**Background**

We supply prosthetic components to limb-fitting workshops, which build them into above-knee legs. They ask for a plain four-bar knee joint without electronics or hydraulics, for active adults who walk on rough ground and kneel or squat at work. A prosthetist fits and adjusts it with ordinary hand tools.

**Goals**

- Wearers up to 125 kg. The straight knee must not give way under their weight.
- The shin swings forward by itself and reaches full extension at every setting. The prosthetist can adjust both its return and its resistance.
- The knee bends to at least 120 degrees, and stays bent when the wearer sits.
- It bears kneeling, with half the wearer's weight 300 mm behind the knee.
- It lasts 3 million strides without greasing, in sweat, rain and dust.

**Constraints**

- Proof loads after ISO 10328, level P6: 2,490 N (heel) and 2,263 N (forefoot). They pass the knee 52 and 72 mm ahead of the shin tube's axis, and 50 and 35 mm to one side.
- Top: our socket adapter, with a spigot 22 mm across and just under 12 mm long, a ring of 120 radial teeth between 48 and 58 mm in diameter, and a central M8 thread 10 mm long.
- Bottom: the standard adult shin tube, 30 mm outside and at least 25 mm inside.
- At most 200 mm high overall and 80 mm wide, to suit shorter wearers and a cosmetic cover.
- At most 1.1 kg.
- 2,000 a year, at a factory cost of no more than 150 euros.
- The maker is a precision machine shop that buys in its blanks and mouldings. Tooling money covers only simple tools, and moulds without slides, and one fitter assembles each knee by hand at a bench press.

## Design

**Where the link lines cross**

The wearer puts 125 × 9.81 = 1,226 N on a straight knee that has to hold, and later in the step has to let go. In a four-bar knee the thigh side turns about the point where the two link lines cross. While the weight passes ahead of that point, it presses the knee against its extension stop.

I measure x rearward from the tube's axis and z up from the lowest point. The front links run from (-17.5, 105) on the body to (-1.5, 158.5) on the head, and the rear link from (12, 103) to (20.5, 147). Their lines cross 67 mm behind the tube's axis and 207 mm above the socket plate. Weight down the tube's axis therefore closes the knee with 1,226 × 0.067 = 82 N m. A lower crossing would gear the pivots less, but the hip would have a shorter lever to steady the knee.

The gearing is steep. The crossing is 245 mm from the upper rear pivot and the rear link is 44.8 mm long, so one degree at the knee turns the head 245 / 44.8 + 1 = 6.5 degrees on that link. The two front pivots together turn 9.6 degrees. Small friction there is a strong brake on a nearly straight knee, and I have to budget for it.

The front links are a pair outside head and body, and the rear link is a single piece in a 19 mm slot between their cheeks. A second outer pair would also work, but it adds a link to make and match. The single link also puts both stops on the centreline. Head and body are 42 mm wide, the links 54 mm over their faces, and the lock screws reach 58.4 mm. The 70 mm plate sets the overall width.

**Standing, overloaded and knelt on**

Standing gives 82 / 6.5 = 12.6 N m at the upper rear pivot. The extension bumper sits 15 mm below it, so it takes about 850 N on some 180 mm² of link face, or 4.7 MPa. TPU of 95 Shore A suits that. The forefoot proof load closes the knee with 2,263 × 0.139 = 315 N m, which would put 18 MPa on the bumper. It therefore stands only 1.3 mm proud, and after that the link lands on a 3.5 mm metal lip below it.

Kneeling gives 613 N × 0.3 m = 184 N m the other way. Two 5 mm plugs cushion the stop at 135 degrees but can't carry this. At 139 degrees a spur behind the plate lands flat on the rear link, close to its lower pivot. I estimate 10 kN on the land, 210 MPa in it and 280 MPa in the link, all still to be tested. With the whole weight on one knee these double.

That settles three materials. The rear link is stainless 420 at 28 HRC, since aluminium would yield at the doubled load. The head is 7075, since 6061 yields at about 275 MPa. The body needs less strength, but its tube clamp stays in tension and wet with sweat, so it is 6061, which doesn't stress-crack there.

I estimate that the offset proof loads put up to 5.4 kN on one side link. Its smallest section, across the eye with the deeper recess, has 42 mm², so it sees about 130 MPa before bending. At mid-length the link's 3.3 mm bow and the eye's 2.4 mm offset bend it too: 5,400 × (1 / 102 + 3.3 / 350 + 2.4 / 85) = 256 MPa, against a yield of about 345 MPa for annealed 420 steel. Bending across the eye has still to be worked out. The 10 mm front axle bends over the 10.8 mm from link to bearing centre: 5,400 × 10.8 / 98 = 600 MPa. That calls for a case-hardened axle.

**Pivots that run free, and a brake that doesn't**

Plain bushes would be cheaper, but their wear would show as a loose shin. I use bought drawn needle cups, 14 mm outside, two at each pivot and rated at 11 kN static each. They run straight on the hardened axles. Lip seals close the front pivots, and O-rings and bonded caps the rear ones.

Swing resistance comes from dry phenolic washers on steel shims, outside the seals. A star-shaped screw at each front axle draws the links together through a wave spring of 62 N/mm. Its thread has a 0.5 mm pitch and its rim nine scallops, so one scallop adds 0.5 / 9 × 62 = 3.4 N. A small screw in a scallop locks it. A plain screw without the spring would go from loose to tight within a fraction of a turn. At 34 N each pivot gives about 0.2 N m.

**Bringing the shin forward, but not in a chair**

A torsion spring at a pivot would push harder the further the knee bends, and would lift the foot of a seated wearer. Instead a bar hangs from the head, 11 mm from the upper rear pivot, and pushes a piston down on a coil spring that reaches into the shin tube. The spring is pressed 44 mm at 1.2 N/mm, which gives 53 N, or 60 N along the leaning bar. Its line passes 77.5 mm from the crossing, so it closes the knee with 4.7 N m. The lever shrinks as the knee bends, and I estimate that it goes over centre just past 90 degrees.

An M8 screw under the spring sets it from 48 to 57 N. With both brakes fully tightened, I estimate 2.5 N m of drag at the straight knee against 3.7 N m from the softest assist, less its own friction, so the knee still reaches its stop. That margin is small and needs testing: dust may raise dry friction enough to use it up, and a knee that stops short can fold under the wearer. The star screw's collar is therefore 0.77 mm tall, and stops each brake at 34 N. A collar of 0.6 mm would let the brake reach 45 N, which adds 9.6 × 0.2 × 11 / 34 = 0.6 N m of drag and halves the margin. The taller one leaves fast walkers less resistance. Each 0.1 mm of error in the stack of links, shims and washers shifts that stop by 6 N, so its tolerances must still be added up.

The bar is bronze on greased pins. It bends round the rear link's two axle sleeves, and carries only the spring's force, never the wearer's weight.

**What 150 euros and 2,000 a year allow**

A solid block for the body, 61 × 42 × 102 mm, weighs 0.7 kg, and most of it would become chips. The volume pays for forging dies, so body and head are forged and then machined. The links are investment cast, faced and ground. One side link serves both sides, turned end for end, which saves a wax die. Bar and anchor are cut by laser and need no die. The ABS kneecap and the bumper come from two-plate moulds.

**Putting it together and looking after it**

The fitter presses cups and seals into the front bores, with a spacer between each pair of cups. The bar is pinned to its anchor, threaded through the rear link and pinned to the piston, and the group goes into the body. Each rear axle is pressed in while its cheek bores hold no cups, so a hollow anvil can back the link itself and no bearing feels the press. The head follows in the same way, then caps, friction washers, side links and stars. The spring unit screws in from below, and the clamp screw goes in last.

The socket bolt can be changed through a hole in the kneecap, with the knee bent. The brakes are set from outside with 6 and 2.5 mm keys. The assist needs a 5 mm key and a 12 mm spanner, with the shin tube drawn off. I accept that, because it lets the spring use the room inside the tube.

**Against the brief**

- Straight knee under 125 kg: met while the weight passes ahead of the crossing; on the tube's axis 82 N m holds it. That depends on the prosthetist's alignment.
- Return at every setting: to be tested; the estimated margin is 1.2 N m at the straight knee, with the brakes stopped at 34 N.
- Adjustment with hand tools: met.
- Bend: met, 135 degrees on the bumpers.
- Staying bent in a chair: to be tested; the assist should be close to zero at 90 degrees.
- Kneeling, 184 N m: to be tested. I expect the rear link to begin to yield at about 430 N m, and I haven't worked out the standard's maximum-flexion test.
- Proof loads: to be tested.
- 3 million strides in sweat, rain and dust: to be tested. With the assist screw fully in, a spring of ordinary wire would have an estimated fatigue safety of only 1.08, and only if shot-peened. A break could leave the shin trailing and trip the wearer, so the spring is of peened silicon-chrome valve-spring wire, which costs a little more. Its fatigue safety has still to be worked out from that wire's own figures. Zinc flake keeps the sweat off it, since electroplating could make this wire brittle. The bar's eyes may wear 0.2 mm in all.
- Socket adapter: met, with a 22 mm seat 12 mm deep, 120 teeth from 48 to 58 mm and 10 mm of bolt in the thread. Shin tube: met, with a 30 mm clamp and a 23 mm spring housing inside the tube's 25 mm. The clamp screw is 22 mm long, for 10.2 mm of thread in the aluminium.
- Height: met, 180 mm as set and 184 mm at the softest assist, where its screw stands lowest. Width: met, 70 mm.
- Mass: met on my sum of about 930 g, to be weighed. My own aim of 860 g is missed; the steel rear link is part of the price.
- Cost: not costed, so the 150 euros aren't shown. Quotes for blanks, tools and bought parts must be added to the hours of machining and fitting before any die is ordered. Forged and cast blanks, the shared side link, bought bearings and untooled small parts serve it.

**What comes next**

1. Add up the tolerances behind each brake's stop and the cost, and work out the fatigue safety of the valve-spring wire, the bending across the side link's eye and the standard's maximum-flexion test. The model that follows has none of these sums behind it yet, and all of them hold up its release.
2. Then test the return with both brakes tight, the spring over 3 million strides, and all else that the list above leaves to be tested.

design.py (build123d, millimetres) builds the pieces and their assembly, and ends with product, the parts list, where each made piece names the folder of its shop programs. Its other words: bodies: what moves as one, the first standing still; joins: how the copies of a body hold; joints: a tree, each at 0 in the pose drawn; after: joints that move first; holds_by: the pair that keeps a setting, or hand, or load; flexible: thin and springy; stops: copies that meet at the end of a range; loops: pins that close a linkage; followers: pushed along until they touch; springs: their two ends; order: each copy with the way it comes from, and how far; show: about six seconds of the product at work; stands: false if it is held, hung or bolted down; mounted: what a wall, door or bench holds; comes_out: pulls right out; hosted: borne by the machine named in part_of; part_of: the larger machine; carries: the load of its use; yearly: how many are made in a year; spec: the ratings, loads, sizes and flows of such a product; turn: leaves its place by turning; drives: what moves each axis. Part 1 of 2:

FILE: design.py
"""Four-bar prosthetic knee with spring extension assist and adjustable axis friction, for a wearer of 125 kg.

x points rearward, y across and z up. The knee stands straight, with the shin tube's axis at x = 0.
"""
import functools
import math

from build123d import *


HEIGHT = 180
FLEXION, STRIDE_FLEXION = 135, 65
FLEXION_LAND = 139  # forced past its bumpers, the plate's spur lands flat on the rear link here, close to pivot C
WEARER_KG, GRAMS = 125, 860
PROOF_LOADS = [(2490, -52, -50), (2263, -72, -35)]  # newtons, and x and y at the knee: heel and forefoot, after ISO 10328 level P6
KNEELING_LEVER = 300  # a wearer who squats or kneels back has half of his weight this far behind each knee
BODY_AT = Vector(0, 0, 17)  # the body's origin: the mouth of the tube clamp
HEAD_AT = Vector(-16, 0, HEIGHT)  # the head's origin: the middle of the plate's top

# ---- The four pivots, as (x, z) from the origin of head or body
PIVOT_A = Vector(14.5, -21.5)  # head to side links
PIVOT_D = Vector(36.5, -33)  # head to rear link
PIVOT_B = Vector(-17.5, 88)  # body to side links
PIVOT_C = Vector(12, 86)  # body to rear link
SIDE = 21  # half the width of head and body
SLOT = 9.5  # half the width between their cheeks
AXLE_D, AXLE_PLAY = 10, 0.01  # h6 for the needles
BEARING_D, BEARING_BORE = 14, 10.02  # drawn cups, with the needles' circle F8 once pressed in
BEARING_LENGTH = 10  # HN1010, 11 kN static, two at each pivot
SEAL_THICK, SEAL_LIP_D = 3, 9.8  # G10x14x3 outside each front cup, between its grease and the dry brake
ORING_CORD, ORING_SEAT_D = 1.5, 12.65  # O-ring 10x1.5 between each rear cup and the slot, squeezed 11% in its thrust washer
BEARING_SEAT_D = BEARING_D - 0.03  # R7, for a drawn cup in light alloy
SPACER_D, SPACER_BORE = 13.8, 11  # between the two cups of a front pivot, as their shoulder
RECESS_D, RECESS_DEPTH, RECESS_CHAMFER = 20.6, 0.9, 0.7
FRONT_RECESS_DEPTH = 1.3
NOTCH_D, NOTCH_RADIUS = 3, 11  # for prying a cap out
NOTCH_ANGLE_C, NOTCH_ANGLE_D = 137, 100
CAP_D, CAP_THICK, CAP_EDGE = 20.3, 1.2, 0.4
THRUST_D, THRUST_THICK, THRUST_PLAY = 18, 1.5, 0.08
SPIGOT_D, SPIGOT_LENGTH, SPIGOT_EDGE, ORING_LEAD_IN = 14.05, 0.55, 0.1, 0.2  # each thrust washer is pushed into its cheek's bore
FRICTION_D, FRICTION_BORE, FRICTION_THICK = 20.4, 16, 1.5  # pressed against the shim; the room in its bore traps what a seal weeps
SHIM_D, SHIM_BORE, SHIM_THICK = 21, 13.8, 0.8
LEAD_IN, END_CHAMFER = 0.3, 0.5

# ---- Body. Rows: z, front, rear, half width, and how square the front and rear corners are (0 round, 1 square)
BODY_ROWS = [
    (-2.5, -16, 16, 16, 0, 0),
    (0, -16.9, 16.9, 16.9, 0, 0),
    (5.5, -18.9, 18.9, 18.9, 0, 0),
    (10, -19.2, 19.2, 19.2, 0, 0),
    (28, -20, 19.6, 19.5, 0.07, 0.07),
    (48, -21.3, 20.5, 19.7, 0.18, 0.18),
    (56, -22.3, 21.2, 19.8, 0.23, 0.23),
    (62, -23.5, 22.6, 19.9, 0.28, 0.3),
    (67, -25.2, 24.3, 20, 0.34, 0.42),
    (71, -27, 25.7, 20, 0.43, 0.58),
    (74.5, -28.6, 26.1, 21.8, 0.5, 0.66),
    (78, -30.3, 26.7, 22.6, 0.63, 0.78),
    (83, -32.2, 27.3, 22.9, 0.76, 0.87),
    (88, -33.2, 27.3, 23, 0.84, 0.88),
    (93, -32.3, 26.2, 23, 0.84, 0.88),
    (97, -29.6, 23, 23, 0.82, 0.88),
    (99.5, -26.4, 18.5, 23, 0.82, 0.88),
    (101, -23.4, 13.5, 23, 0.82, 0.88),
    (102.4, -19, 5, 23, 0.82, 0.88),
]
BODY_TOP, FORGE_DRAFT = 101.7, 2
TUBE_D, TUBE_DEPTH, TUBE_LEAD_IN = 30, 33, 0.5  # adult modular shin tube, 30 mm
HOUSING_THREAD, HOUSING_PITCH, HOUSING_THREAD_LENGTH = 22, 1, 6.5
HOUSING_HOLE_DEPTH = 10.5
PISTON_BORE, PISTON_BORE_END = 18, 82.5
SLOT_FRONT, SLOT_LEDGE, SLOT_STEP, SLOT_FLOOR, SLOT_CORNER = -8, 82, -1, 76, 4.2  # the ledge ahead of the step guides the piston
RAMP_ANGLE, RAMP_OFFSET = 139, 10.1  # from pivot B; the ramp clears the rear link at its furthest forward
CLAMP = Vector(20, 8.8)
EAR_HALF, EAR_REAR, EAR_CORNER, EAR_BLEND, CLAMP_SEAT = 12, 26.8, 4, 2, 11
EAR_TOP, EAR_TOP_SLOPE, EAR_FOOT, EAR_FOOT_SLOPE = 15.2, -9, 4, 15
CLAMP_SCREW, CLAMP_SCREW_LENGTH, CLAMP_HOLE, CLAMP_SEAT_D = 6, 22, 6.6, 10.5  # the screw ends just inside the far ear
SLIT_WIDTH, SLIT_SAW_D, SLIT_SAW_AT = 1.6, 63, Vector(36.5, 2.7)
SLIT_END, SLIT_END_D = 27.5, 4  # the slit ends in a relief hole

# ---- Head
PLATE_D, PLATE_THICK, PLATE_EDGE = 70, 7.5, 0.6
UNDER_EDGE_FROM = 52  # the lower edge is chamfered from this angle round the front
ADAPTER_SEAT_D, ADAPTER_SEAT_DEPTH = 22, 12
TEETH, TEETH_FROM, TEETH_TO, TOOTH_DEPTH = 120, 24, 29, 0.5
BOSS_R = 14.5  # round pivot D
HEAD_FRONT, HEAD_CHIN_R = -14.3, 15
BACK_SLOPE, BACK_STEP, PROFILE_FILLET, LUG_FILLET = 37.5, 33, 3.2, 5.5
SKIRT_ANGLE, SKIRT_WIDTH = 30, 10  # the cone that runs from the plate's rim onto the back
NOSE_FROM, NOSE_R = 3, 55  # ahead of this x the sides curve in, flush with the kneecap
LUG_HALF, LUG_DROP = 12, 4.5  # between the cheeks the chin lies lower, as a seat for the socket bolt
STOP_TILT = 11  # both stop faces lean by this; their sizes are (out, up) from pivot D
EXTENSION_FACE, EXTENSION_UP, LUG_FOOT, LUG_THICK, LUG_SLOPE = -10.3, -15, -25.5, 7, 35  # the lip under the bumper is the hard stop
BACK_LUG_FACE = -1.3  # the lug on the back, beside the slot
FLEXION_FACE, FLEXION_UP, SLOT_END, SLOT_END_CORNER = -4.1, 17, 12.2, 3.2  # it carries the flexion bumpers, and stays clear of the link
LAND_FACE, LAND_FROM = -3.5, 26  # the hard stop, on a spur behind the plate
SPUR_ANGLE, SPUR_DROP, SPUR_TIP = 19, 1.5, 40  # the spur leaves the rim this far to each side, and stays below the plate's top
BUMPER_LENGTH, BUMPER_WIDTH, BUMPER_THICK, BUMPER_CORNER, BUMPER_ROOT = 18.5, 14, 6, 3.2, 1
BUMPER_TIGHT, BUMPER_DRAFT = 0.4, 1
PLUG_D, PLUG_LENGTH, PLUG_HOLE_D, PLUG_DEPTH, PLUG_SPACING = 5, 5.2, 4.7, 4, 13.2  # the two flexion bumpers
SOCKET_BOLT, SOCKET_BOLT_LENGTH, BOLT_HEAD = 8, 30, (13, 8)  # 10 mm of thread for a steel or titanium adapter
BOLT_HOLE, BOLT_ROOM_D, BOLT_SEAT = 8.5, 13.5, -31.2
BOLT_WASHER = (13, 8.4, 0.8)

# ---- Kneecap, in the head's coordinates
KNEECAP_FRONT, KNEECAP_REAR, KNEECAP_BOTTOM = -29.8, 38.5, -55
KNEECAP_ROUND = (21, 6, 11.5, 22.5)  # how far the bottom rounds in at front, side and rear, and how high up that begins
KNEECAP_WALL, KNEECAP_DRAFT, SEAM = 2.5, 1, 0.2
KNEECAP_OPENING = 12.5  # behind this x the stop lug and the rear link pass
KNEECAP_SCREW, KNEECAP_SCREW_LENGTH, KNEECAP_SCREW_AT = 3, 8, [(-9, -8.8), (-9, 8.8)]
POST_TOP, POST_D, POST_FILLET, POST_BORE, POST_HOLE, POST_SEAT_D, POST_THREAD = -22, 8.4, 0.3, 6, 3.4, 10, 8
BOLT_WAY_D = 14  # the socket bolt goes in through it, in whatever length the adapter needs

# ---- Side link, flat, with the keyed end at +x and the bow toward +y
LINK_WIDTH, LINK_THICK, LINK_BOW, LINK_EDGE = 20.5, 5, 3.3, 0.6
HEAD_RECESS_D, HEAD_RECESS_DEPTH, KEY_FLAT, KEY_CORNER = 16.2, 2, 6.4, 1.6
STAR_RECESS_DEPTH = 2.8
HUB_D, HUB_LENGTH = 13.6, 2  # each eye reaches through shim and friction washer, to just short of the seal
EYE_D = 10.03  # both eyes slide on their axles with 0.04 of play, so the links take up errors of pitch and lie flat on all four washers
PANEL_WIDTH, PANEL_HALF, PANEL_DEPTH, PANEL_BOW = 5.2, 15.3, 0.4, (1.3, 2.3)
LOCK_SCREW, LOCK_SCREW_LENGTH, LOCK_RADIUS, LOCK_ANGLE = 4, 4, 10.9, 40  # the screw ends short of the shim

# ---- Front axle and star screw
AXLE_HEAD_D, AXLE_HEAD_HEIGHT, AXLE_HEAD_TOP_D, CENTRE_HOLE_D = 16, 3.5, 12.2, 2.6
AXLE_HEAD_FLAT = KEY_FLAT - 0.05
AXLE_RELIEF_R, AXLE_NOSE = 0.5, 0.9  # the nose leads the axle through the seals
WAVE_D, WAVE_BORE, WAVE_THICK, WAVES, WAVE_GAP, WAVE_FREE = 15.7, 11.7, 0.25, 3, 8, 2.29  # wave spring under each star, 62 N/mm; its gap in degrees
WAVE_LEAST, STAR_STEPS = 1.74, 0  # the star's collar meets the axle at this height of the spring, 34 N; it stands so many scallops back
STAR_THREAD, STAR_PITCH, STAR_SHANK, STAR_HOLE_DEPTH = 6, 0.5, 8, 9.5  # the axle is solid where it bends most
STAR_D, STAR_RIM, STAR_HEIGHT, STAR_TOP_D, SCALLOPS, SCALLOP_R = 15.8, 1.8, 3, 12, 9, 4.1
STAR_FLANGE = 0.5  # left under the scallops, for the spring's crests
STAR_KEY, STAR_KEY_DEPTH, STAR_COLLAR, STAR_RELIEF = 6, 2.2, (9, 0.77), (5.2, 1.5)

# ---- Rear link, flat, from pivot C along +x with its front toward +y
REAR_HALF, REAR_END_HALF, REAR_END = 9, SLOT - THRUST_THICK - THRUST_PLAY, 10.5  # both ends are faced to fit between the washers
REAR_FOOT_R, REAR_BOSS_R, REAR_FILLET = 8, 9, 3  # round pivots C and D
REAR_STOP_LENGTH = 26
LAND_HALF, BEVEL_ANGLE, BEVEL_AT, BEVEL_LENGTH, BEVEL_END_R = 5, 40, 26.3, 13, 3  # between head and body the back is bevelled to a spine, so far from pivot D
REAR_PANEL, REAR_PANEL_WIDTH, REAR_PANEL_DEPTH = ((14.5, 4), (30.5, 4)), 6, 0.8
WINDOW_WIDTH, SLEEVE_R, SLEEVE_FILLET = 4, 6.5, 0.5  # the extension bar passes between two sleeves
WEB_ANGLE, WEB_END = 35, 17.5  # behind the bar, a web from the lower sleeve shuts the window under the land
FORK_WIDTH, FORK_AT, FORK_ANGLE = 7.2, 20, 55  # toward pivot D the window widens for the bar's anchor
REAR_AXLE_LENGTH, REAR_AXLE_BORE = 39.5, 5
REAR_EYE_D, PRESS = 10.2, 0.03  # only the axle's thicker middle is pressed into the eye, flush; its races pass through freely

# ---- Extension assist. The bar hangs from the head, so the spring straightens the knee from 90 degrees, and holds it bent in sitting
CRANK, CRANK_ANGLE = 11, 46  # the bar's pin, from pivot D and from the stop faces' normal
ANCHOR_WIDTH, ANCHOR_EYE_R, ANCHOR_FOOT, ANCHOR_FILLET, ANCHOR_HEEL, ANCHOR_TOE = 6, 3.7, 3.5, 1.5, Vector(0.8, 8.1), 19  # the heel passes the upper sleeve
ANCHOR_GROOVE_WIDTH, ANCHOR_GROOVE_DEPTH, ANCHOR_GROOVE_END = 6.2, 1.5, 19.5
ANCHOR_SCREW, ANCHOR_SCREW_LENGTH, ANCHOR_SCREW_UP, ANCHOR_HOLE, ANCHOR_THREAD = 3, 10, 16, 3.2, 9.5
BAR_LENGTH, BAR_THICK, BAR_WIDTH, BAR_EYE_R = 62.5, 2.5, 4, 3.5
BAR_BENDS, BAR_BEND_R, BAR_FILLET = ((8, 6), (53, -2)), 8, 1.5  # it passes each sleeve by 1 mm, even at the hard stops
BAR_SLOT, BAR_SLOT_BEYOND = 2.7, 4.5  # in anchor and piston, and how far it runs past their pins
PIN_D, PIN_LENGTH, ANCHOR_PIN_LENGTH = 4, 14, 6
PIN_SEAT_D, PIN_SEAT_PLASTIC_D, PIN_EYE_D = PIN_D - 0.02, PIN_D - 0.05, PIN_D + 0.05
PISTON_D, PISTON_ABOVE, PISTON_BELOW = PISTON_BORE - 0.2, 4, 8
PISTON_FLAT = 7.6  # three flats let air and water by
PISTON_SCALLOP_R, PISTON_SCALLOP_AT = 10, Vector(12.6, 5.3)  # clear of the rear link's foot
GUIDE_D, GUIDE_LENGTH, GUIDE_TIP = 13.4, 10, 1  # the spigots inside the spring
SPRING_D, SPRING_WIRE, SPRING_COILS, SPRING_FREE = 17.4, 1.6, 14, 110  # 1.2 N/mm: 4.7 N m at the straight knee, 0.7 N m at stride flexion
SEAT_D, SEAT_BRIM, SEAT_HEIGHT, SEAT_POCKET = 18, 1.2, 8.2, (8.3, 6.2)  # a loose hat on the assist screw's tip
HOUSING_D, HOUSING_BOTTOM, HOUSING_EDGE = 23, -4.4, 1
HOUSING_BORE, HOUSING_FLOOR, HOUSING_RELIEF, THREAD_CHAMFER = 18.4, 2.1, (20.6, 2), 0.7
DRAIN_D, DRAIN_SPACING = 2.4, 15.8  # two drains, which also take a pin spanner
NUT_FLATS, NUT_HEIGHT, NUT_ANGLE = 12, 5, 15  # JIS B 1181 small M8
ASSIST_SCREW, ASSIST_PITCH, ASSIST_SCREW_LENGTH, ASSIST_HEAD = 8, 1.25, 25, 4.4  # it sets the spring from 48 to 57 N

# ---- Worked out from the sizes above
FAR = 120  # clear of any piece
UP = (Align.CENTER, Align.CENTER, Align.MIN)
DOWN = (Align.CENTER, Align.CENTER, Align.MAX)


def polar(radius, angle):
    return Vector(radius, 0).rotate(Axis.Z, angle)


def bearing_of(v):
    return math.degrees(math.atan2(v.Y, v.X))


def tan(angle):
    return math.tan(math.radians(angle))


def across(p, y=0.0):
    """The point (x, z) of a side view, at y."""
    return Vector(p.X, y, p.Y)


def stop_point(out, up):
    """A point of the head's side view, given along and across the stop faces' normal."""
    return PIVOT_D + Vector(out, up).rotate(Axis.Z, -STOP_TILT)


def stop_plane(out, up):
    return Plane(across(stop_point(out, up)), x_dir=(0, 1, 0), z_dir=across(polar(1, -STOP_TILT)))


def meet(p, p_angle, q, q_angle):
    """Where two lines of a side view cross."""
    u, v = polar(1, p_angle), polar(1, q_angle)
    return p + u * ((q - p).cross(v).Z / u.cross(v).Z)


def touch(point, centre, radius):
    """Where a line from point touches a circle that lies on its left."""
    reach = point - centre
    return centre + polar(radius, bearing_of(reach) + math.degrees(math.acos(radius / reach.length)))


A, D = (HEAD_AT + across(p) for p in (PIVOT_A, PIVOT_D))
B, C = (BODY_AT + across(p) for p in (PIVOT_B, PIVOT_C))
LINK_LENGTH, REAR_LENGTH = (A - B).length, (D - C).length
REAR_ANGLE = math.degrees(math.atan2(D.Z - C.Z, D.X - C.X))
FRONT_FLOOR, REAR_FLOOR = SIDE - FRONT_RECESS_DEPTH, SIDE - RECESS_DEPTH
LINK_INNER = FRONT_FLOOR + FRICTION_THICK + SHIM_THICK
SPACER_LENGTH = 2 * (FRONT_FLOOR - SEAL_THICK - BEARING_LENGTH)
KEY_ANGLE = 180 - 2 * math.degrees(math.atan(2 * LINK_BOW / LINK_LENGTH))  # the flat lies square to the link's bow
LOCK_AT = Vector(-LINK_LENGTH / 2, 0) + polar(LOCK_RADIUS, LOCK_ANGLE)
WAVE_FITTED = WAVE_LEAST + STAR_STEPS * STAR_PITCH / SCALLOPS
FRONT_AXLE_LENGTH = 2 * (LINK_INNER + LINK_THICK) - HEAD_RECESS_DEPTH - STAR_RECESS_DEPTH + WAVE_LEAST - STAR_COLLAR[1]
SKIRT_END = polar(PLATE_D / 2 + SKIRT_WIDTH, SPUR_ANGLE)  # the spur's flank curves about this point
RAMP_AT = PIVOT_B + polar(RAMP_OFFSET, RAMP_ANGLE - 90)
OFF_STOPS = across(polar(1, -STOP_TILT))
BUMPER_FLOOR = -REAR_BOSS_R - BUMPER_THICK
ANCHOR_FLOOR = FLEXION_FACE - ANCHOR_GROOVE_DEPTH
CRANK_AT = polar(CRANK, CRANK_ANGLE)
E = HEAD_AT + across(stop_point(CRANK_AT.X, CRANK_AT.Y))  # pin of bar and anchor
F = Vector(0, 0, E.Z - math.sqrt(BAR_LENGTH**2 - E.X**2))  # pin of bar and piston
SEAT_Z = ASSIST_HEAD + ASSIST_SCREW_LENGTH - SEAT_POCKET[1]
SPRING_FITTED = F.Z - PISTON_BELOW - SEAT_Z - SEAT_BRIM
HOUSING_TOP = TUBE_DEPTH + HOUSING_HOLE_DEPTH
NUT_Z = BODY_AT.Z + HOUSING_BOTTOM - NUT_HEIGHT
CHIN_ANGLE = bearing_of(PIVOT_D - PIVOT_A)  # the head's underside runs parallel to its two pivots
CHIN = PIVOT_D + polar(BOSS_R, CHIN_ANGLE - 90)
BACK = PIVOT_D + polar(BOSS_R, 90 - BACK_SLOPE)


def rear_swing(flexion):
    """Degrees that the rear link has swung forward when the knee is bent by flexion."""
    reach = B - (A - D).rotate(Axis.Y, flexion) - C
    spread = math.acos((REAR_LENGTH**2 + reach.length**2 - LINK_LENGTH**2) / (2 * REAR_LENGTH * reach.length))
    return math.degrees(math.atan2(reach.Z, reach.X) % math.tau - spread) - REAR_ANGLE


def turn_at_d(flexion):
    """Degrees that the head has turned on the rear link when the knee is bent by flexion."""
    return round(flexion + rear_swing(flexion), 1)


# ---- Sculpted shapes


def section(z, front, rear, half, square_front, square_rear, widest, lean=(0, 0)):
    """A level outline of four quarters. lean draws front and rear in toward the sides, as a forging's draft."""
    edges = []
    for end, square, draft in ((front, square_front, lean[0]), (rear, square_rear, lean[1])):
        a, b, c = (circle + (1 - circle) * square for circle in (0.331, 0.631, 0.866))
        poles = [(1, 0), (1, a), (c, b), (b, c), (a, 1), (0, 1)]
        shrink = draft * half / abs(end - widest)
        for side in (1, -1):
            edges.append(Edge.make_bezier(*((widest + (end - widest) * u * (1 - shrink * v), side * half * v, z) for u, v in poles)))
    return Face(Wire([edges[0], edges[2].reversed(), edges[3], edges[1].reversed()]))


def evenly(rows, count):
    """Rows at even steps, on curves that pass through the given ones without overshooting."""
    steps = [math.hypot(b[0] - a[0], max(abs(b[k] - a[k]) for k in (1, 2, 3))) for a, b in zip(rows, rows[1:])]
    rates = [[(v - u) / h for u, v in zip(a, b)] for a, b, h in zip(rows, rows[1:], steps)]
    slopes = [rates[0], *([2 * p * q / (p + q) if p * q > 0 else 0 for p, q in zip(a, b)] for a, b in zip(rates, rates[1:])), rates[-1]]
    out = []
    for i in range(count):
        s, k = i * sum(steps) / (count - 1), 0
        while k < len(steps) - 1 and s > steps[k]:
            s, k = s - steps[k], k + 1
        t, h = s / steps[k], steps[k]
        blend = ((1 + 2 * t) * (1 - t) ** 2, t * (1 - t) ** 2 * h, t * t * (3 - 2 * t), t * t * (t - 1) * h)
        out.append([sum(w * v for w, v in zip(blend, four)) for four in zip(rows[k], slopes[k], rows[k + 1], slopes[k + 1])])
    return out


@functools.cache
def body_forging():
    """The body as it leaves the dies, which part at y = 0."""
    rows = evenly(BODY_ROWS, 48)
    sections = []
    for row, below, above in zip(rows, [rows[0], *rows], [*rows[1:], rows[-1]]):
        lean = [tan(FORGE_DRAFT) * math.hypot(1, (above[k] - below[k]) / (above[0] - below[0])) for k in (1, 2)]
        sections.append(section(*row, (row[1] + row[2]) / 2, lean))
    low, reach = BODY_ROWS[0][0] + 0.5, 2 * SIDE
    rise = reach * tan(FORGE_DRAFT)
    ear_foot, ear_top, ear_root = Vector(EAR_REAR, EAR_FOOT), Vector(EAR_REAR, EAR_TOP), Vector(TUBE_D / 3, 0)
    with BuildPart() as forging:
        loft(sections)
        with BuildSketch(Plane.YZ):  # draft on both ends
            Polygon((0, low), (reach, low + rise), (reach, BODY_TOP - rise), (0, BODY_TOP), (-reach, BODY_TOP - rise), (-reach, low + rise), align=None)
        extrude(amount=reach, both=True, mode=Mode.INTERSECT)
        with BuildSketch(Plane.XZ) as ear:
            Polygon(meet(ear_foot, EAR_FOOT_SLOPE, ear_root, 90), ear_foot, ear_top, meet(ear_top, EAR_TOP_SLOPE, ear_root, 90), align=None)
            fillet(ear.vertices().group_by(Axis.X)[-1], EAR_CORNER)
        extrude(amount=EAR_HALF, both=True, taper=FORGE_DRAFT)
        fillet(forging.edges(Select.NEW).filter_by(GeomType.BSPLINE), EAR_BLEND)
    return forging.part


def kneecap_skin(wall=0.0):
    """The kneecap's outside, or with a wall the room inside it, before the seam is cut."""
    front, side, rear, height = (r - wall for r in KNEECAP_ROUND)
    start = KNEECAP_BOTTOM + KNEECAP_ROUND[3]
    levels = [(start - height * math.sin(math.radians(a)), 1 - math.cos(math.radians(a))) for a in range(84, -1, -7)]
    levels += [(start * (1 - k / 11), 0) for k in range(1, 10)]
    sections = []
    for z, tuck in levels:
        inset = wall + (-PLATE_THICK - z) * tan(KNEECAP_DRAFT)
        sections.append(section(z, KNEECAP_FRONT + inset + front * tuck, KNEECAP_REAR - inset - rear * tuck, SIDE + SEAM - inset - side * tuck, 0, 0.9, NOSE_FROM))
    with BuildPart() as skin:
        loft(sections)
    return skin.part


def head_profile(lugs=False, back_fillet=PROFILE_FILLET):
    """The head's side view under the plate: of its cheeks, or with the two stop lugs between them."""
    top = Vector(0, -PLATE_THICK)
    chin = CHIN - Vector(0, LUG_DROP if lugs else 0)
    chin_corner = meet(Vector(HEAD_FRONT, 0), 90, chin, CHIN_ANGLE)
    step, step_angle = (stop_point(BACK_LUG_FACE, 0), 90 - STOP_TILT) if lugs else (Vector(BACK_STEP, 0), 90)
    hollow = meet(BACK, -BACK_SLOPE, step, step_angle)
    underside = [CHIN]
    if lugs:
        toe, heel = stop_point(EXTENSION_FACE - LUG_THICK, LUG_FOOT), stop_point(EXTENSION_FACE, LUG_FOOT)
        root = stop_point(EXTENSION_FACE, -math.sqrt(BOSS_R**2 - EXTENSION_FACE**2))
        underside = [meet(chin, CHIN_ANGLE, toe, CHIN_ANGLE - LUG_SLOPE), toe, heel, root]
    with BuildSketch() as profile:
        with BuildLine():
            Polyline(BACK, hollow, meet(top, 0, step, step_angle), (HEAD_FRONT, top.Y), chin_corner, *underside)
            ThreePointArc(underside[-1], PIVOT_D + Vector(BOSS_R, 0), BACK)
        make_face()
        fillet(profile.vertices().sort_by_distance(chin_corner)[0], HEAD_CHIN_R)
        fillet(profile.vertices().sort_by_distance(hollow)[0], back_fillet)
        if lugs:
            fillet([profile.vertices().sort_by_distance(p)[0] for p in (underside[0], underside[-1])], LUG_FILLET)
    return profile.sketch


def head_plan():
    """The head seen from below, without the plate."""
    rear = PIVOT_D.X + BOSS_R + 1
    corner = SIDE - NOSE_R + math.sqrt(NOSE_R**2 - (NOSE_FROM - HEAD_FRONT) ** 2)
    with BuildSketch() as plan:
        with BuildLine():
            RadiusArc((HEAD_FRONT, corner), (NOSE_FROM, SIDE), NOSE_R)
            Polyline((NOSE_FROM, SIDE), (rear, SIDE), (rear, -SIDE), (NOSE_FROM, -SIDE))
            RadiusArc((NOSE_FROM, -SIDE), (HEAD_FRONT, -corner), NOSE_R)
            Line((HEAD_FRONT, -corner), (HEAD_FRONT, corner))
        make_face()
    return plan.sketch


def spur_plan():
    """The spur behind the plate, with stock on its land."""
    root = polar(PLATE_D / 2, SPUR_ANGLE)
    tip = SKIRT_END.Y - math.sqrt(SKIRT_WIDTH**2 - (SKIRT_END.X - SPUR_TIP) ** 2)
    with BuildSketch() as plan:
        with BuildLine():
            RadiusArc(root, (SPUR_TIP, tip), -SKIRT_WIDTH)
            Line((SPUR_TIP, tip), (SPUR_TIP, -tip))
            RadiusArc((SPUR_TIP, -tip), (root.X, -root.Y), -SKIRT_WIDTH)
            ThreePointArc((root.X, -root.Y), (-PLATE_D / 2, 0), root)
        make_face()
    return plan.sketch


def skirt_room():
    """What lies over the skirt, which runs out on each side of the spur."""
    rim, depth = PLATE_D / 2, SKIRT_WIDTH * tan(SKIRT_ANGLE)
    with BuildPart() as room:
        with BuildSketch(Plane.XZ.rotated((0, 0, SPUR_ANGLE))):
            Polygon((rim, -PLATE_THICK), (rim + SKIRT_WIDTH, -PLATE_THICK - depth), (rim + 2 * SKIRT_WIDTH, -PLATE_THICK), align=None)
        revolve(axis=Axis.Z, revolution_arc=90 - SPUR_ANGLE)
        with Locations(SKIRT_END - Vector(0, 0, PLATE_THICK)):
            Cone(0, SKIRT_WIDTH, depth, arc_size=180, align=(None, None, Align.MAX), rotation=(0, 0, SPUR_ANGLE + 180))
        mirror(about=Plane.XZ)
    return room.part


def pivot_room(at, floor, notch_angle=None):
    """What a pivot takes out of head or body: the bearing bore, a recess at each end and the pry notches."""
    bore, recess = BEARING_SEAT_D / 2, RECESS_D / 2
    with BuildPart() as room:
        with BuildSketch(Plane.XY.move(Location(across(at)))):
            Polygon((0, 0), (bore, 0), (bore, floor - LEAD_IN), (bore + LEAD_IN, floor), (recess, floor), (recess, SIDE - RECESS_CHAMFER), (recess + RECESS_CHAMFER + 0.1, SIDE + 0.1), (0, SIDE + 0.1), align=None)
        revolve(axis=Axis(across(at), (0, 1, 0)))
        if notch_angle:
            with BuildSketch(Plane.XZ.offset(-floor)), Locations(at + polar(NOTCH_RADIUS, notch_angle)):
                Circle(NOTCH_D / 2)
            extrude(amount=-2 * RECESS_DEPTH)
        mirror(about=Plane.XZ)
    return room.part


# ---- Made pieces


@functools.cache
def make_body():
    forging = body_forging()
    bores = [pivot_room(PIVOT_B, FRONT_FLOOR), pivot_room(PIVOT_C, REAR_FLOOR, NOTCH_ANGLE_C)]
    ramp = Plane(across(RAMP_AT), x_dir=across(polar(1, RAMP_ANGLE)), z_dir=across(polar(1, RAMP_ANGLE - 90)))
    tube, thread, piston = TUBE_D / 2, HOUSING_THREAD / 2, PISTON_BORE / 2
    with BuildPart() as body:
        add(forging)
        Box(FAR, 2 * SIDE, FAR, align=UP, mode=Mode.INTERSECT)  # side faces and clamp mouth
        with BuildSketch(Plane.XZ):  # tube seat, housing thread and piston bore
            Polygon((0, 0), (tube + TUBE_LEAD_IN, 0), (tube, TUBE_LEAD_IN), (tube, TUBE_DEPTH), (thread, TUBE_DEPTH), (thread, HOUSING_TOP), (piston, HOUSING_TOP), (piston, PISTON_BORE_END), (0, PISTON_BORE_END), align=None)
        revolve(axis=Axis.Z, mode=Mode.SUBTRACT)
        for front, floor in ((SLOT_FRONT, SLOT_LEDGE), (SLOT_STEP, SLOT_FLOOR)):  # slot for the rear link
            with BuildSketch(Plane.XY.offset(floor)), Locations((front, 0)):
                RectangleRounded(FAR, 2 * SLOT, SLOT_CORNER, align=(Align.MIN, Align.CENTER))
            extrude(amount=BODY_TOP - floor + 1, mode=Mode.SUBTRACT)
        with BuildSketch(ramp):
            Rectangle(SIDE + SLOT, 2 * SLOT)
        extrude(amount=SIDE, mode=Mode.SUBTRACT)
        add(bores, mode=Mode.SUBTRACT)
        for depth, d, amount in ((CLAMP_SEAT, CLAMP_SEAT_D, SIDE), (0, CLAMP_HOLE, SIDE), (0, CLAMP_SCREW, -SIDE)):  # clamp screw
            with BuildSketch(Plane.XZ.offset(depth)), Locations(CLAMP):
                Circle(d / 2)
            extrude(amount=amount, mode=Mode.SUBTRACT)
        with BuildSketch(Plane.XZ):  # clamp slit
            SlotCenterPoint(SLIT_SAW_AT - Vector(0, TUBE_D / 2), SLIT_SAW_AT, SLIT_SAW_D)
        extrude(amount=SLIT_WIDTH / 2, both=True, mode=Mode.SUBTRACT)
        with BuildSketch(Plane.YZ), Locations((0, SLIT_END)):
            Circle(SLIT_END_D / 2)
        extrude(amount=EAR_REAR, mode=Mode.SUBTRACT)
    return body.part


def tooth_gap():
    """One radial vee of the toothed ring."""
    with BuildPart() as gap:
        with BuildSketch(Plane.YZ.offset(TEETH_FROM)):
            Polygon((0, -TOOTH_DEPTH), (TOOTH_DEPTH + 0.05, 0.05), (-TOOTH_DEPTH - 0.05, 0.05), align=None)
        extrude(amount=TEETH_TO - TEETH_FROM)
        with Locations((TEETH_FROM, 0, -TOOTH_DEPTH), (TEETH_TO, 0, -TOOTH_DEPTH)):
            Cone(0, TOOTH_DEPTH + 0.05, TOOTH_DEPTH + 0.05, align=UP, rotation=(0, 0, 90))
    return gap.part


def bumper_pocket():
    with BuildPart() as pocket:
        with BuildSketch():
            RectangleRounded(BUMPER_LENGTH, BUMPER_WIDTH, BUMPER_CORNER)
        extrude(amount=BUMPER_THICK)
        fillet(pocket.edges().group_by(Axis.Z)[0], BUMPER_ROOT)
    return pocket.part


@functools.cache
def make_head():
    cheeks, middle, plan, spur = head_profile(), head_profile(lugs=True), head_plan(), spur_plan()
    skirt, gap, pocket = skirt_room(), tooth_gap(), bumper_pocket()
    bores = [pivot_room(PIVOT_A, FRONT_FLOOR), pivot_room(PIVOT_D, REAR_FLOOR, NOTCH_ANGLE_D)]
    rim, below = PLATE_D / 2, -KNEECAP_BOTTOM
    with BuildPart() as head:
        with BuildSketch(Plane.XZ):
            add(cheeks)
        extrude(amount=SIDE, both=True)
        with BuildSketch(Plane.XZ):
            add(middle)
        extrude(amount=LUG_HALF, both=True)
        with BuildSketch():
            add(plan)
        extrude(amount=-FAR, mode=Mode.INTERSECT)
        add(skirt, mode=Mode.SUBTRACT)
        with BuildSketch(Plane.XY.offset(-PLATE_THICK)):
            add(spur)
        extrude(amount=PLATE_THICK - SPUR_DROP)
        Cylinder(rim, SPUR_DROP, align=DOWN)
        chamfer(head.edges().group_by(Axis.Z)[-1], PLATE_EDGE)
        with BuildSketch(Plane.XZ.rotated((0, 0, UNDER_EDGE_FROM))), Locations((rim, -PLATE_THICK)):
            RegularPolygon(PLATE_EDGE, 4)
        revolve(axis=Axis.Z, revolution_arc=360 - 2 * UNDER_EDGE_FROM, mode=Mode.SUBTRACT)
        CounterBoreHole(BOLT_HOLE / 2, ADAPTER_SEAT_D / 2, ADAPTER_SEAT_DEPTH, below)
        chamfer(head.edges().group_by(Axis.Z)[-1].sort_by(SortBy.RADIUS)[0], LEAD_IN)
        with Locations((0, 0, BOLT_SEAT)):
            Cylinder(BOLT_ROOM_D / 2, below, align=DOWN, mode=Mode.SUBTRACT)
        with BuildSketch(stop_plane(EXTENSION_FACE, SLOT_END)):  # slot for the rear link
            RectangleRounded(2 * SLOT, below, SLOT_END_CORNER, align=(Align.CENTER, Align.MAX))
        extrude(amount=2 * BOSS_R, mode=Mode.SUBTRACT)
        with BuildSketch(stop_plane(LAND_FACE, LAND_FROM)):  # the land, and the clear face below it
            Rectangle(2 * SLOT, 2 * BOSS_R)
        extrude(amount=2 * BOSS_R, mode=Mode.SUBTRACT)
        with BuildSketch(stop_plane(FLEXION_FACE, LAND_FROM)):
            RectangleRounded(2 * SLOT, LAND_FROM, SLOT_CORNER, align=(Align.CENTER, Align.MAX))
        extrude(amount=2 * BOSS_R, mode=Mode.SUBTRACT)
        with Locations(stop_plane(BUMPER_FLOOR, EXTENSION_UP)):
            add(pocket, mode=Mode.SUBTRACT)
        with BuildSketch(stop_plane(FLEXION_FACE, FLEXION_UP)), GridLocations(PLUG_SPACING, 0, 2, 1):  # flexion bumpers
            Circle(PLUG_HOLE_D / 2)
        extrude(amount=-PLUG_DEPTH, mode=Mode.SUBTRACT)
        with BuildSketch(stop_plane(ANCHOR_FLOOR, 0)):  # groove and thread for the bar's anchor
            SlotArc(Edge.make_line((0, 0), (0, ANCHOR_GROOVE_END)), ANCHOR_GROOVE_WIDTH)
        extrude(amount=ANCHOR_FOOT, dir=OFF_STOPS, mode=Mode.SUBTRACT)
        with Locations(stop_plane(ANCHOR_FLOOR, ANCHOR_SCREW_UP)):
            Cylinder(ANCHOR_SCREW / 2, ANCHOR_THREAD, align=DOWN, mode=Mode.SUBTRACT)
        add(bores, mode=Mode.SUBTRACT)
        with Locations(Plane.XY.offset(POST_TOP)), Locations(*KNEECAP_SCREW_AT):  # kneecap screws
            Cylinder(POST_SEAT_D / 2, below, align=DOWN, mode=Mode.SUBTRACT)
            Cylinder(KNEECAP_SCREW / 2, POST_THREAD, align=UP, mode=Mode.SUBTRACT)
        with PolarLocations(0, TEETH):
            add(gap, mode=Mode.SUBTRACT)
    return head.part


def kneecap_reach():
    """All that lies on the kneecap's side of its seam with the head."""
    top = -PLATE_THICK - SEAM
    chin = PIVOT_D + polar(BOSS_R + SEAM, CHIN_ANGLE - 90)
    tip = PIVOT_D + polar(BOSS_R + SEAM, -90)
    front = Vector(HEAD_FRONT - 2 * SEAM, top)
    corner = meet(front, 90 + KNEECAP_DRAFT, chin, CHIN_ANGLE)
    with BuildPart() as reach:
        with BuildSketch(Plane.XZ) as seam:
            with BuildLine():
                Polyline(tip, (FAR, tip.Y), (FAR, -FAR), (-FAR, -FAR), (-FAR, top), front, corner, chin)
                RadiusArc(chin, tip, -BOSS_R - SEAM)
            make_face()
            fillet(seam.vertices().sort_by_distance(corner)[0], HEAD_CHIN_R)
        extrude(amount=FAR, both=True)
    return reach.part


@functools.cache
def kneecap_inside():
    """All that lies outside the mould's core: the hollow with its two screw posts, solid."""
    reach, room = kneecap_reach(), kneecap_skin(KNEECAP_WALL)
    with BuildPart() as inside:
        add(reach)
        add(room, mode=Mode.SUBTRACT)
        with BuildSketch(Plane.XY.offset(POST_TOP)), Locations(*KNEECAP_SCREW_AT):
            Circle(POST_D / 2)
        extrude(amount=KNEECAP_BOTTOM - POST_TOP - 1, taper=-KNEECAP_DRAFT / 2)
        fillet(inside.edges().filter_by(lambda e: all(abs(v.Z - KNEECAP_BOTTOM - KNEECAP_WALL) < 0.5 for v in e.vertices())), POST_FILLET)  # floor and the posts' feet
    return inside.part


def kneecap_holes():
    """The ways for the two screws and for the socket bolt."""
    with BuildPart() as holes:
        with BuildSketch(Plane.XY.offset(POST_TOP - KNEECAP_WALL)), Locations(*KNEECAP_SCREW_AT):
            Circle(POST_BORE / 2)
        extrude(amount=KNEECAP_BOTTOM - POST_TOP, taper=-KNEECAP_DRAFT * 0.6)
        with Locations(Plane.XY.offset(POST_TOP)), Locations(*KNEECAP_SCREW_AT):
            Cylinder(POST_HOLE / 2, KNEECAP_WALL, align=DOWN)
        with Locations((0, 0, KNEECAP_BOTTOM - 1)):
            Cylinder(BOLT_WAY_D / 2, KNEECAP_WALL + 2, align=UP)
    return holes.part


def kneecap_opening():
    with BuildPart() as opening:
        with BuildSketch(Plane.XY.offset(KNEECAP_BOTTOM - 1)), Locations((KNEECAP_OPENING, 0)):
            RectangleRounded(2 * BOSS_R, 2 * (LUG_HALF + SEAM), 2, align=(Align.MIN, Align.CENTER))
        extrude(amount=SIDE, taper=-KNEECAP_DRAFT)
    return opening.part


@functools.cache
def make_kneecap():
    outside, inside = kneecap_skin(), kneecap_inside()
    ways = [kneecap_holes(), kneecap_opening()]
    with BuildPart() as kneecap:
        add(inside)
        add(outside, mode=Mode.INTERSECT)
        add(ways, mode=Mode.SUBTRACT)
    return kneecap.part


def link_outline():
    with BuildSketch() as outline:
        SlotArc(Edge.make_three_point_arc((-LINK_LENGTH / 2, 0), (0, LINK_BOW), (LINK_LENGTH / 2, 0)), LINK_WIDTH)
    return outline.sketch


def key_recess():
    with BuildSketch() as recess:
        Circle(HEAD_RECESS_D / 2)
        split(bisect_by=Plane(polar(KEY_FLAT, KEY_ANGLE), z_dir=polar(-1, KEY_ANGLE)))
        fillet([v for v in recess.vertices() if abs(Vector(v).dot(polar(1, KEY_ANGLE)) - KEY_FLAT) < 0.01], KEY_CORNER)
    return recess.sketch.moved(Location((LINK_LENGTH / 2, 0)))


@functools.cache
def side_link_casting():
    outline = link_outline()
    with BuildPart() as casting:
        extrude(outline, amount=LINK_THICK, dir=(0, 0, 1))
        fillet(casting.edges().group_by(Axis.Z)[-1], LINK_EDGE)
        with BuildSketch(Plane.XY.offset(LINK_THICK)):
            SlotArc(Edge.make_three_point_arc((-PANEL_HALF, PANEL_BOW[0]), (0, PANEL_BOW[1]), (PANEL_HALF, PANEL_BOW[0])), PANEL_WIDTH)
        extrude(amount=-PANEL_DEPTH, dir=(0, 0, 1), mode=Mode.SUBTRACT)
    return casting.part


@functools.cache
def make_side_link():
    """Both sides take the same link, turned end for end."""
    casting, keyed = side_link_casting(), key_recess()
    with BuildPart() as link:
        add(casting)
        with GridLocations(LINK_LENGTH, 0, 2, 1):
            Cylinder(HUB_D / 2, HUB_LENGTH, align=DOWN)
        with BuildSketch(Plane.XY.offset(LINK_THICK)):
            add(keyed)
        extrude(amount=-HEAD_RECESS_DEPTH, mode=Mode.SUBTRACT)
        with Locations((-LINK_LENGTH / 2, 0, LINK_THICK)):
            Cylinder(HEAD_RECESS_D / 2, STAR_RECESS_DEPTH, align=DOWN, mode=Mode.SUBTRACT)
        with GridLocations(LINK_LENGTH, 0, 2, 1):
            Hole(EYE_D / 2)
        chamfer(link.edges().filter_by(GeomType.CIRCLE).filter_by(lambda e: abs(e.radius - EYE_D / 2) < 0.01), LEAD_IN)
        chamfer(link.edges().group_by(Axis.Z)[0].filter_by(lambda e: abs(e.radius - HUB_D / 2) < 0.01), LEAD_IN)
        with Locations(LOCK_AT):
            Hole(LOCK_SCREW / 2)
    return link.part


def rear_link_back():
    """The point of its back that is nearest to pivot D, and the angle from there into the link. At the hard stop the back lies flat on the spur."""
    landing = -STOP_TILT - REAR_ANGLE - turn_at_d(FLEXION_LAND)
    return Vector(REAR_LENGTH, 0) + polar(LAND_FACE, landing), landing


def rear_link_outline():
    """Its front lies flat on the extension bumper."""
    pivot_d, (back, landing) = Vector(REAR_LENGTH, 0), rear_link_back()
    facing = 180 - STOP_TILT - REAR_ANGLE
    stop_from = pivot_d + polar(REAR_BOSS_R, facing)
    stop_to = stop_from + polar(REAR_STOP_LENGTH, facing + 90)
    with BuildSketch() as outline:
        Circle(REAR_FOOT_R)
        with Locations(pivot_d):
            Circle(REAR_BOSS_R)
        Polygon(meet(back, landing + 90, Vector(), 90), back, stop_from, stop_to, touch(stop_to, Vector(), REAR_FOOT_R), align=None)
        fillet(outline.vertices().filter_by(lambda v: abs((Vector(v) - back).dot(polar(1, landing))) < 0.01), REAR_FILLET)
    return outline.sketch


def web_tip():
    return meet(polar(SLEEVE_R, 90 - WEB_ANGLE), -WEB_ANGLE, Vector(WEB_END, 0), 90)


def rear_link_window():
    """The room for the extension bar and its anchor, which leaves a sleeve round each axle and the web."""
    fork, reach = Vector(REAR_LENGTH - FORK_AT, 0), 2 * REAR_BOSS_R
    with BuildPart() as window:
        with Locations((REAR_LENGTH / 2, 0)):
            Box(REAR_LENGTH + 2 * reach, 2 * reach, WINDOW_WIDTH)
        with BuildSketch():
            Polygon(fork, (fork.X, -reach), (REAR_LENGTH + reach, -reach), (REAR_LENGTH + reach, reach), meet(fork, FORK_ANGLE, Vector(0, reach), 0), align=None)
        extrude(amount=FORK_WIDTH / 2, both=True)
        with BuildSketch():
            with Locations((0, 0), (REAR_LENGTH, 0)):
                Circle(SLEEVE_R)
            Polygon((0, 0), (0, -reach), (WEB_END, -reach), web_tip(), polar(SLEEVE_R, 90 - WEB_ANGLE), align=None)
        extrude(amount=FORK_WIDTH, both=True, mode=Mode.SUBTRACT)
        fillet(window.edges(Select.LAST).filter_by(Plane.XY).filter_by(lambda e: e.center().Y > 0.01 - reach), SLEEVE_FILLET)
    return window.part


def rear_link_bevels():
    back, landing = rear_link_back()
    slope = polar(tan(BEVEL_ANGLE), landing) + Vector(0, 0, 1)
    edge = back + polar(BEVEL_AT, landing + 90) + Vector(0, 0, LAND_HALF)
    with BuildPart() as bevels:
        with BuildSketch(Plane(edge, x_dir=polar(1, landing + 90), z_dir=slope)):
            RectangleRounded(BEVEL_LENGTH, REAR_HALF, BEVEL_END_R, align=(Align.CENTER, Align.MIN))
        extrude(amount=REAR_HALF, both=True)
        mirror(about=Plane.XY)
    return bevels.part


@functools.cache
def rear_link_casting():
    outline, window, bevels = rear_link_outline(), rear_link_window(), rear_link_bevels()
    with BuildPart() as casting:
        extrude(outline, amount=REAR_HALF, both=True)
        add([window, bevels], mode=Mode.SUBTRACT)
        with BuildSketch(Plane.XY.offset(REAR_HALF), Plane.XY.offset(REAR_PANEL_DEPTH - REAR_HALF)):
            SlotArc(Edge.make_line(*REAR_PANEL), REAR_PANEL_WIDTH)
        extrude(amount=-REAR_PANEL_DEPTH, dir=(0, 0, 1), mode=Mode.SUBTRACT)
    return casting.part


@functools.cache
def make_rear_link():
    casting = rear_link_casting()
    with BuildPart() as link:
        add(casting)
        with BuildSketch(Plane.XY.offset(REAR_END_HALF), Plane.XY.offset(-REAR_HALF)), Locations((0, 0), (REAR_LENGTH, 0)):
            Rectangle(2 * REAR_END, 2 * REAR_END)
        extrude(amount=REAR_HALF - REAR_END_HALF, mode=Mode.SUBTRACT)
        with Locations((0, 0), (REAR_LENGTH, 0)):
            Hole(REAR_EYE_D / 2)
        chamfer(link.edges().filter_by(GeomType.CIRCLE).filter_by(lambda e: abs(e.radius - REAR_EYE_D / 2) < 0.01), LEAD_IN)
    return link.part


@functools.cache
def make_front_axle():
    """The head bears on z = 0 and has its flat toward +x."""
    r, head, end = (AXLE_D - AXLE_PLAY) / 2, AXLE_HEAD_D / 2, -FRONT_AXLE_LENGTH
    with BuildPart() as axle:
        with BuildSketch(Plane.XZ):
            Polygon(
                (0, end), (r - LEAD_IN, end), (r, end + AXLE_NOSE), (r, 0), (head, 0), (head, HEAD_RECESS_DEPTH),
                (AXLE_HEAD_TOP_D / 2, AXLE_HEAD_HEIGHT), (CENTRE_HOLE_D / 2, AXLE_HEAD_HEIGHT), (0, AXLE_HEAD_HEIGHT - CENTRE_HOLE_D / 2 / tan(30)), align=None)
            with Locations((r, -AXLE_RELIEF_R)):  # run-out for the grinding wheel
                Circle(AXLE_RELIEF_R, mode=Mode.SUBTRACT)
                Rectangle(AXLE_RELIEF_R, 2 * AXLE_RELIEF_R, align=(Align.MIN, Align.CENTER), mode=Mode.SUBTRACT)
        revolve(axis=Axis.Z)
        split(bisect_by=Plane.YZ.offset(AXLE_HEAD_FLAT), keep=Keep.BOTTOM)
        with Locations((0, 0, end)):
            Cylinder(STAR_THREAD / 2, STAR_HOLE_DEPTH, align=UP, mode=Mode.SUBTRACT)
    return axle.part


@functools.cache
def make_rear_axle():
    bore, race, seat, end = REAR_AXLE_BORE / 2, (AXLE_D - AXLE_PLAY) / 2, (REAR_EYE_D + PRESS) / 2, REAR_AXLE_LENGTH / 2
    with BuildPart() as axle:
        with BuildSketch(Plane.XZ):
            Polygon((bore, 0), (seat, 0), (seat, REAR_END_HALF - END_CHAMFER), (race, REAR_END_HALF), (race, end - END_CHAMFER), (race - LEAD_IN, end), (bore, end), align=None)
        revolve(axis=Axis.Z)
        mirror(about=Plane.XY)
    return axle.part


@functools.cache
def make_star_screw():
    r, neck, collar, rim = STAR_THREAD / 2, STAR_RELIEF[0] / 2, STAR_COLLAR[0] / 2, STAR_D / 2
    shoulder, relief_end = -STAR_COLLAR[1], -STAR_COLLAR[1] - STAR_RELIEF[1]
    with BuildPart() as star:
        with BuildSketch(Plane.XZ):
            Polygon(
                (0, -STAR_SHANK), (r - END_CHAMFER, -STAR_SHANK), (r, END_CHAMFER - STAR_SHANK), (r, relief_end), (neck, relief_end), (neck, shoulder),
                (collar, shoulder), (collar, 0), (rim, 0), (rim, STAR_RIM), (STAR_TOP_D / 2, STAR_HEIGHT), (0, STAR_HEIGHT), align=None)
        revolve(axis=Axis.Z)
        with BuildSketch(Plane.XY.offset(STAR_FLANGE)), PolarLocations(LOCK_RADIUS, SCALLOPS):
            Circle(SCALLOP_R)
        extrude(amount=STAR_HEIGHT, mode=Mode.SUBTRACT)
        with BuildSketch(Plane.XY.offset(STAR_HEIGHT)):
            RegularPolygon(STAR_KEY / 2, 6, major_radius=False)
        extrude(amount=-STAR_KEY_DEPTH, mode=Mode.SUBTRACT)
    return star.part


def ring(outside, bore, thick):
    with BuildPart() as washer:
        Cylinder(outside / 2, thick, align=UP)
        Hole(bore / 2)
    return washer.part


def make_shim():
    return ring(SHIM_D, SHIM_BORE, SHIM_THICK)


def make_friction_washer():
    return ring(FRICTION_D, FRICTION_BORE, FRICTION_THICK)

def make_thrust_washer():
    """The rear link runs on z = 0. Its bore is the O-ring's seat, and lets the press's anvil through to the link."""
    bore, spigot, rim, top = ORING_SEAT_D / 2, SPIGOT_D / 2, THRUST_D / 2, THRUST_THICK + SPIGOT_LENGTH
    with BuildPart() as washer:
        with BuildSketch(Plane.XZ):
            Polygon(
                (bore, 0), (rim, 0), (rim, THRUST_THICK), (spigot, THRUST_THICK), (spigot, top - SPIGOT_EDGE), (spigot - SPIGOT_EDGE, top),
                (bore + ORING_LEAD_IN, top), (bore, top - 2 * ORING_LEAD_IN), align=None)
        revolve(axis=Axis.Z)
    return washer.part


def make_bearing_spacer():
    return ring(SPACER_D, SPACER_BORE, SPACER_LENGTH)


def make_pivot_cap():
    with BuildPart() as cap:
        Cylinder(CAP_D / 2, CAP_THICK, align=UP)
        fillet(cap.edges().group_by(Axis.Z)[-1], CAP_EDGE)  # the die's roll-over
    return cap.part


def make_bumper():
    with BuildPart() as bumper:
        with BuildSketch(Plane.XY.offset(BUMPER_THICK)):
            RectangleRounded(BUMPER_LENGTH + BUMPER_TIGHT, BUMPER_WIDTH + BUMPER_TIGHT, BUMPER_CORNER + BUMPER_TIGHT / 2)
        extrude(amount=-BUMPER_THICK, taper=BUMPER_DRAFT)
        fillet(bumper.edges().group_by(Axis.Z)[0], BUMPER_ROOT)
    return bumper.part


def make_flexion_bumper():
    with BuildPart() as plug:
        Cylinder(PLUG_D / 2, PLUG_LENGTH, align=UP)
    return plug.part


def anchor_outline():
    """As (out, up) from pivot D."""
    crown = CRANK_AT + Vector(0, ANCHOR_EYE_R)
    instep, belly = Vector(ANCHOR_FLOOR + ANCHOR_FOOT, crown.Y), touch(ANCHOR_HEEL, CRANK_AT, ANCHOR_EYE_R)
    with BuildSketch() as outline:
        with BuildLine():
            Polyline(crown, instep, (instep.X, ANCHOR_TOE), (ANCHOR_FLOOR, ANCHOR_TOE), (ANCHOR_FLOOR, ANCHOR_HEEL.Y), ANCHOR_HEEL, belly)
            ThreePointArc(belly, CRANK_AT + Vector(ANCHOR_EYE_R, 0), crown)
        make_face()
        fillet(outline.vertices().sort_by_distance(instep)[0], ANCHOR_FILLET)
    return outline.sketch


def make_bar_anchor():
    outline = anchor_outline()
    with BuildPart() as anchor:
        extrude(outline, amount=ANCHOR_WIDTH / 2, both=True)
        with Locations(CRANK_AT):
            Hole(PIN_SEAT_D / 2)
        with Locations(CRANK_AT - Vector(BAR_SLOT_BEYOND, 0)):
            Box(2 * BAR_SLOT_BEYOND, 2 * CRANK, BAR_SLOT, align=(Align.MIN, Align.CENTER, Align.CENTER), mode=Mode.SUBTRACT)
        with Locations(Plane.YZ), Locations((ANCHOR_SCREW_UP, 0)):
            Hole(ANCHOR_HOLE / 2)
    return anchor.part


def bar_outline():
    """From the anchor's pin along +x, with the rear toward +y."""
    eyes = [Vector(), Vector(BAR_LENGTH, 0)]
    with BuildSketch() as outline:
        with BuildLine():
            FilletPolyline(eyes[0], *BAR_BENDS, eyes[1], radius=BAR_BEND_R)
            offset(amount=BAR_WIDTH / 2, side=Side.BOTH)
        make_face()
        with Locations(*eyes):
            Circle(BAR_EYE_R)
        fillet(outline.vertices().filter_by(lambda v: any(abs((Vector(v) - eye).length - BAR_EYE_R) < 0.01 for eye in eyes) and abs(v.Y) > 0.01), BAR_FILLET)
    return outline.sketch


def make_extension_bar():
    outline = bar_outline()
    with BuildPart() as bar:
        extrude(outline, amount=BAR_THICK, dir=(0, 0, 1))
        with Locations((0, 0), (BAR_LENGTH, 0)):
            Hole(PIN_EYE_D / 2)
    return bar.part


def make_piston():
    """Its pin lies along y through the origin."""
    r, guide, tip = PISTON_D / 2, GUIDE_D / 2, -PISTON_BELOW - GUIDE_LENGTH
    with BuildPart() as piston:
        with BuildSketch(Plane.XZ):
            Polygon((0, tip), (guide - GUIDE_TIP, tip), (guide, tip + GUIDE_TIP), (guide, -PISTON_BELOW), (r - END_CHAMFER, -PISTON_BELOW), (r, END_CHAMFER - PISTON_BELOW), (r, PISTON_ABOVE), (0, PISTON_ABOVE), align=None)
        revolve(axis=Axis.Z)
        with Locations((-PISTON_FLAT, 0, 0)):
            Box(PISTON_BORE, 2 * PISTON_FLAT, FAR, align=(Align.MIN, Align.CENTER, Align.CENTER), mode=Mode.INTERSECT)
        with Locations((0, 0, -BAR_SLOT_BEYOND)):
            Box(PISTON_BORE, BAR_SLOT, PISTON_BORE, align=UP, mode=Mode.SUBTRACT)
        with BuildSketch(Plane.XZ):
            Circle(PIN_SEAT_PLASTIC_D / 2)
            with Locations(PISTON_SCALLOP_AT):
                Circle(PISTON_SCALLOP_R)
        extrude(amount=r, both=True, mode=Mode.SUBTRACT)
    return piston.part


def make_spring():
    return ring(SPRING_D, SPRING_D - 2 * SPRING_WIRE, SPRING_FITTED)


def make_spring_seat():
    r, guide = SEAT_D / 2, GUIDE_D / 2
    with BuildPart() as seat:
        with BuildSketch(Plane.XZ):
            Polygon((0, 0), (r, 0), (r, SEAT_BRIM), (guide, SEAT_BRIM), (guide, SEAT_HEIGHT - GUIDE_TIP), (guide - GUIDE_TIP, SEAT_HEIGHT), (0, SEAT_HEIGHT), align=None)
        revolve(axis=Axis.Z)
        Cylinder(SEAT_POCKET[0] / 2, SEAT_POCKET[1], align=UP, mode=Mode.SUBTRACT)
        chamfer(seat.edges().group_by(Axis.Z)[0].sort_by(SortBy.RADIUS)[0], LEAD_IN)
    return seat.part


def make_spring_housing():
    """In the body's coordinates: its nose is tightened against the floor of the body's thread."""
    r, thread, neck, bore = HOUSING_D / 2, HOUSING_THREAD / 2, HOUSING_RELIEF[0] / 2, HOUSING_BORE / 2
    shoulder, thread_end = TUBE_DEPTH - HOUSING_RELIEF[1], TUBE_DEPTH + HOUSING_THREAD_LENGTH
    with BuildPart() as housing:
        with BuildSketch(Plane.XZ):
            Polygon(
                (0, HOUSING_BOTTOM), (r - HOUSING_EDGE, HOUSING_BOTTOM), (r, HOUSING_BOTTOM + HOUSING_EDGE), (r, shoulder),
                (neck, shoulder), (neck, TUBE_DEPTH), (thread, TUBE_DEPTH), (thread, thread_end - THREAD_CHAMFER), (neck, thread_end), (neck, HOUSING_TOP),
                (bore + LEAD_IN, HOUSING_TOP), (bore, HOUSING_TOP - 2 * LEAD_IN), (bore, HOUSING_FLOOR), (0, HOUSING_FLOOR), align=None)
        revolve(axis=Axis.Z)
        Hole(ASSIST_SCREW / 2)
        with GridLocations(DRAIN_SPACING, 0, 2, 1):
            Hole(DRAIN_D / 2)
    return housing.part


# ---- Bought parts


def screw(d, length, key, head, button=False):
    """A socket screw that bears on z = 0. head is (diameter, height)."""
    point, top = min(0.12 * d, 0.6), head[1]
    with BuildPart() as part:
        with BuildSketch(Plane.XZ):
            with BuildLine():
                Polyline((0, top), (0, -length), (d / 2 - point, -length), (d / 2, point - length), (d / 2, 0))
                if button:
                    Polyline((d / 2, 0), (head[0] / 2, 0), (head[0] / 2, 0.15 * top))
                    RadiusArc((head[0] / 2, 0.15 * top), (0.62 * key, top), -0.55 * head[0])
                    Line((0.62 * key, top), (0, top))
                else:
                    Polyline((d / 2, 0), (head[0] / 2, 0), (head[0] / 2, 0.9 * top), (0.45 * head[0], top), (0, top))
            make_face()
        revolve(axis=Axis.Z)
        with BuildSketch(Plane.XY.offset(top)):
            RegularPolygon(key / 2, 6, major_radius=False)
        extrude(amount=-0.55 * top, mode=Mode.SUBTRACT)
    return part.part


def needle_cup():
    with BuildPart() as cup:
        Cylinder(BEARING_D / 2, BEARING_LENGTH, align=UP)
        fillet(cup.edges().filter_by(GeomType.CIRCLE), 0.6)
        Hole(BEARING_BORE / 2)
    return cup.part


def lip_seal():
    """Its lip points toward the grease, at z = 0."""
    rim, lip, case = BEARING_D / 2, SEAL_LIP_D / 2, 0.8
    with BuildPart() as seal:
        with BuildSketch(Plane.XZ):
            Polygon(
                (rim - case, 0), (rim - LEAD_IN, 0), (rim, LEAD_IN), (rim, SEAL_THICK), (lip + case / 2, SEAL_THICK), (lip, case),
                (lip + case / 2, case / 2), (lip + case, SEAL_THICK - case), (rim - case, SEAL_THICK - case), align=None)
        revolve(axis=Axis.Z)
    return seal.part


def o_ring():
    with BuildPart() as part:
        Torus((AXLE_D + ORING_CORD) / 2, ORING_CORD / 2)
    return part.part


def pin(length):
    with BuildPart() as part:
        Cylinder(PIN_D / 2, length, align=UP)
        chamfer(part.edges().filter_by(GeomType.CIRCLE), 0.4)
    return part.part


def wave_spring():
    """At its free height, about z = 0, so it stands into link and star by what it is pressed."""
    steps = 12 * WAVES
    with BuildPart() as spring:
        for k in range(steps + 1):
            angle = WAVE_GAP / 2 + (360 - WAVE_GAP) * k / steps
            height = (WAVE_FREE - WAVE_THICK) / 2 * math.sin(math.radians(WAVES * angle))
            with BuildSketch(Plane.XZ.rotated((0, 0, angle))), Locations(((WAVE_D + WAVE_BORE) / 4, height)):
                Rectangle((WAVE_D - WAVE_BORE) / 2, WAVE_THICK)
        loft()
    return spring.part


def lock_nut():
    flat, corner = NUT_FLATS / 2, NUT_FLATS / math.sqrt(3)
    bevel = (corner - flat) * tan(30)
    with BuildPart() as nut:
        with BuildSketch():
            RegularPolygon(corner, 6)
        extrude(amount=NUT_HEIGHT)
        with BuildSketch(Plane.XZ):
            Polygon((0, 0), (flat - 0.2, 0), (corner + 0.1, bevel + 0.2), (corner + 0.1, NUT_HEIGHT - bevel - 0.2), (flat - 0.2, NUT_HEIGHT), (0, NUT_HEIGHT), align=None)
        revolve(axis=Axis.Z, mode=Mode.INTERSECT)
        Hole(ASSIST_SCREW / 2)
    return nut.part


# ---- Places


def on_pivot(at, side, out):
    """On a pivot's axis, so far out on that side (-1 is the left), with z pointing outward."""
    return Location(Plane(at + Vector(0, side * out, 0), x_dir=(1, 0, 0), z_dir=(0, side, 0)))
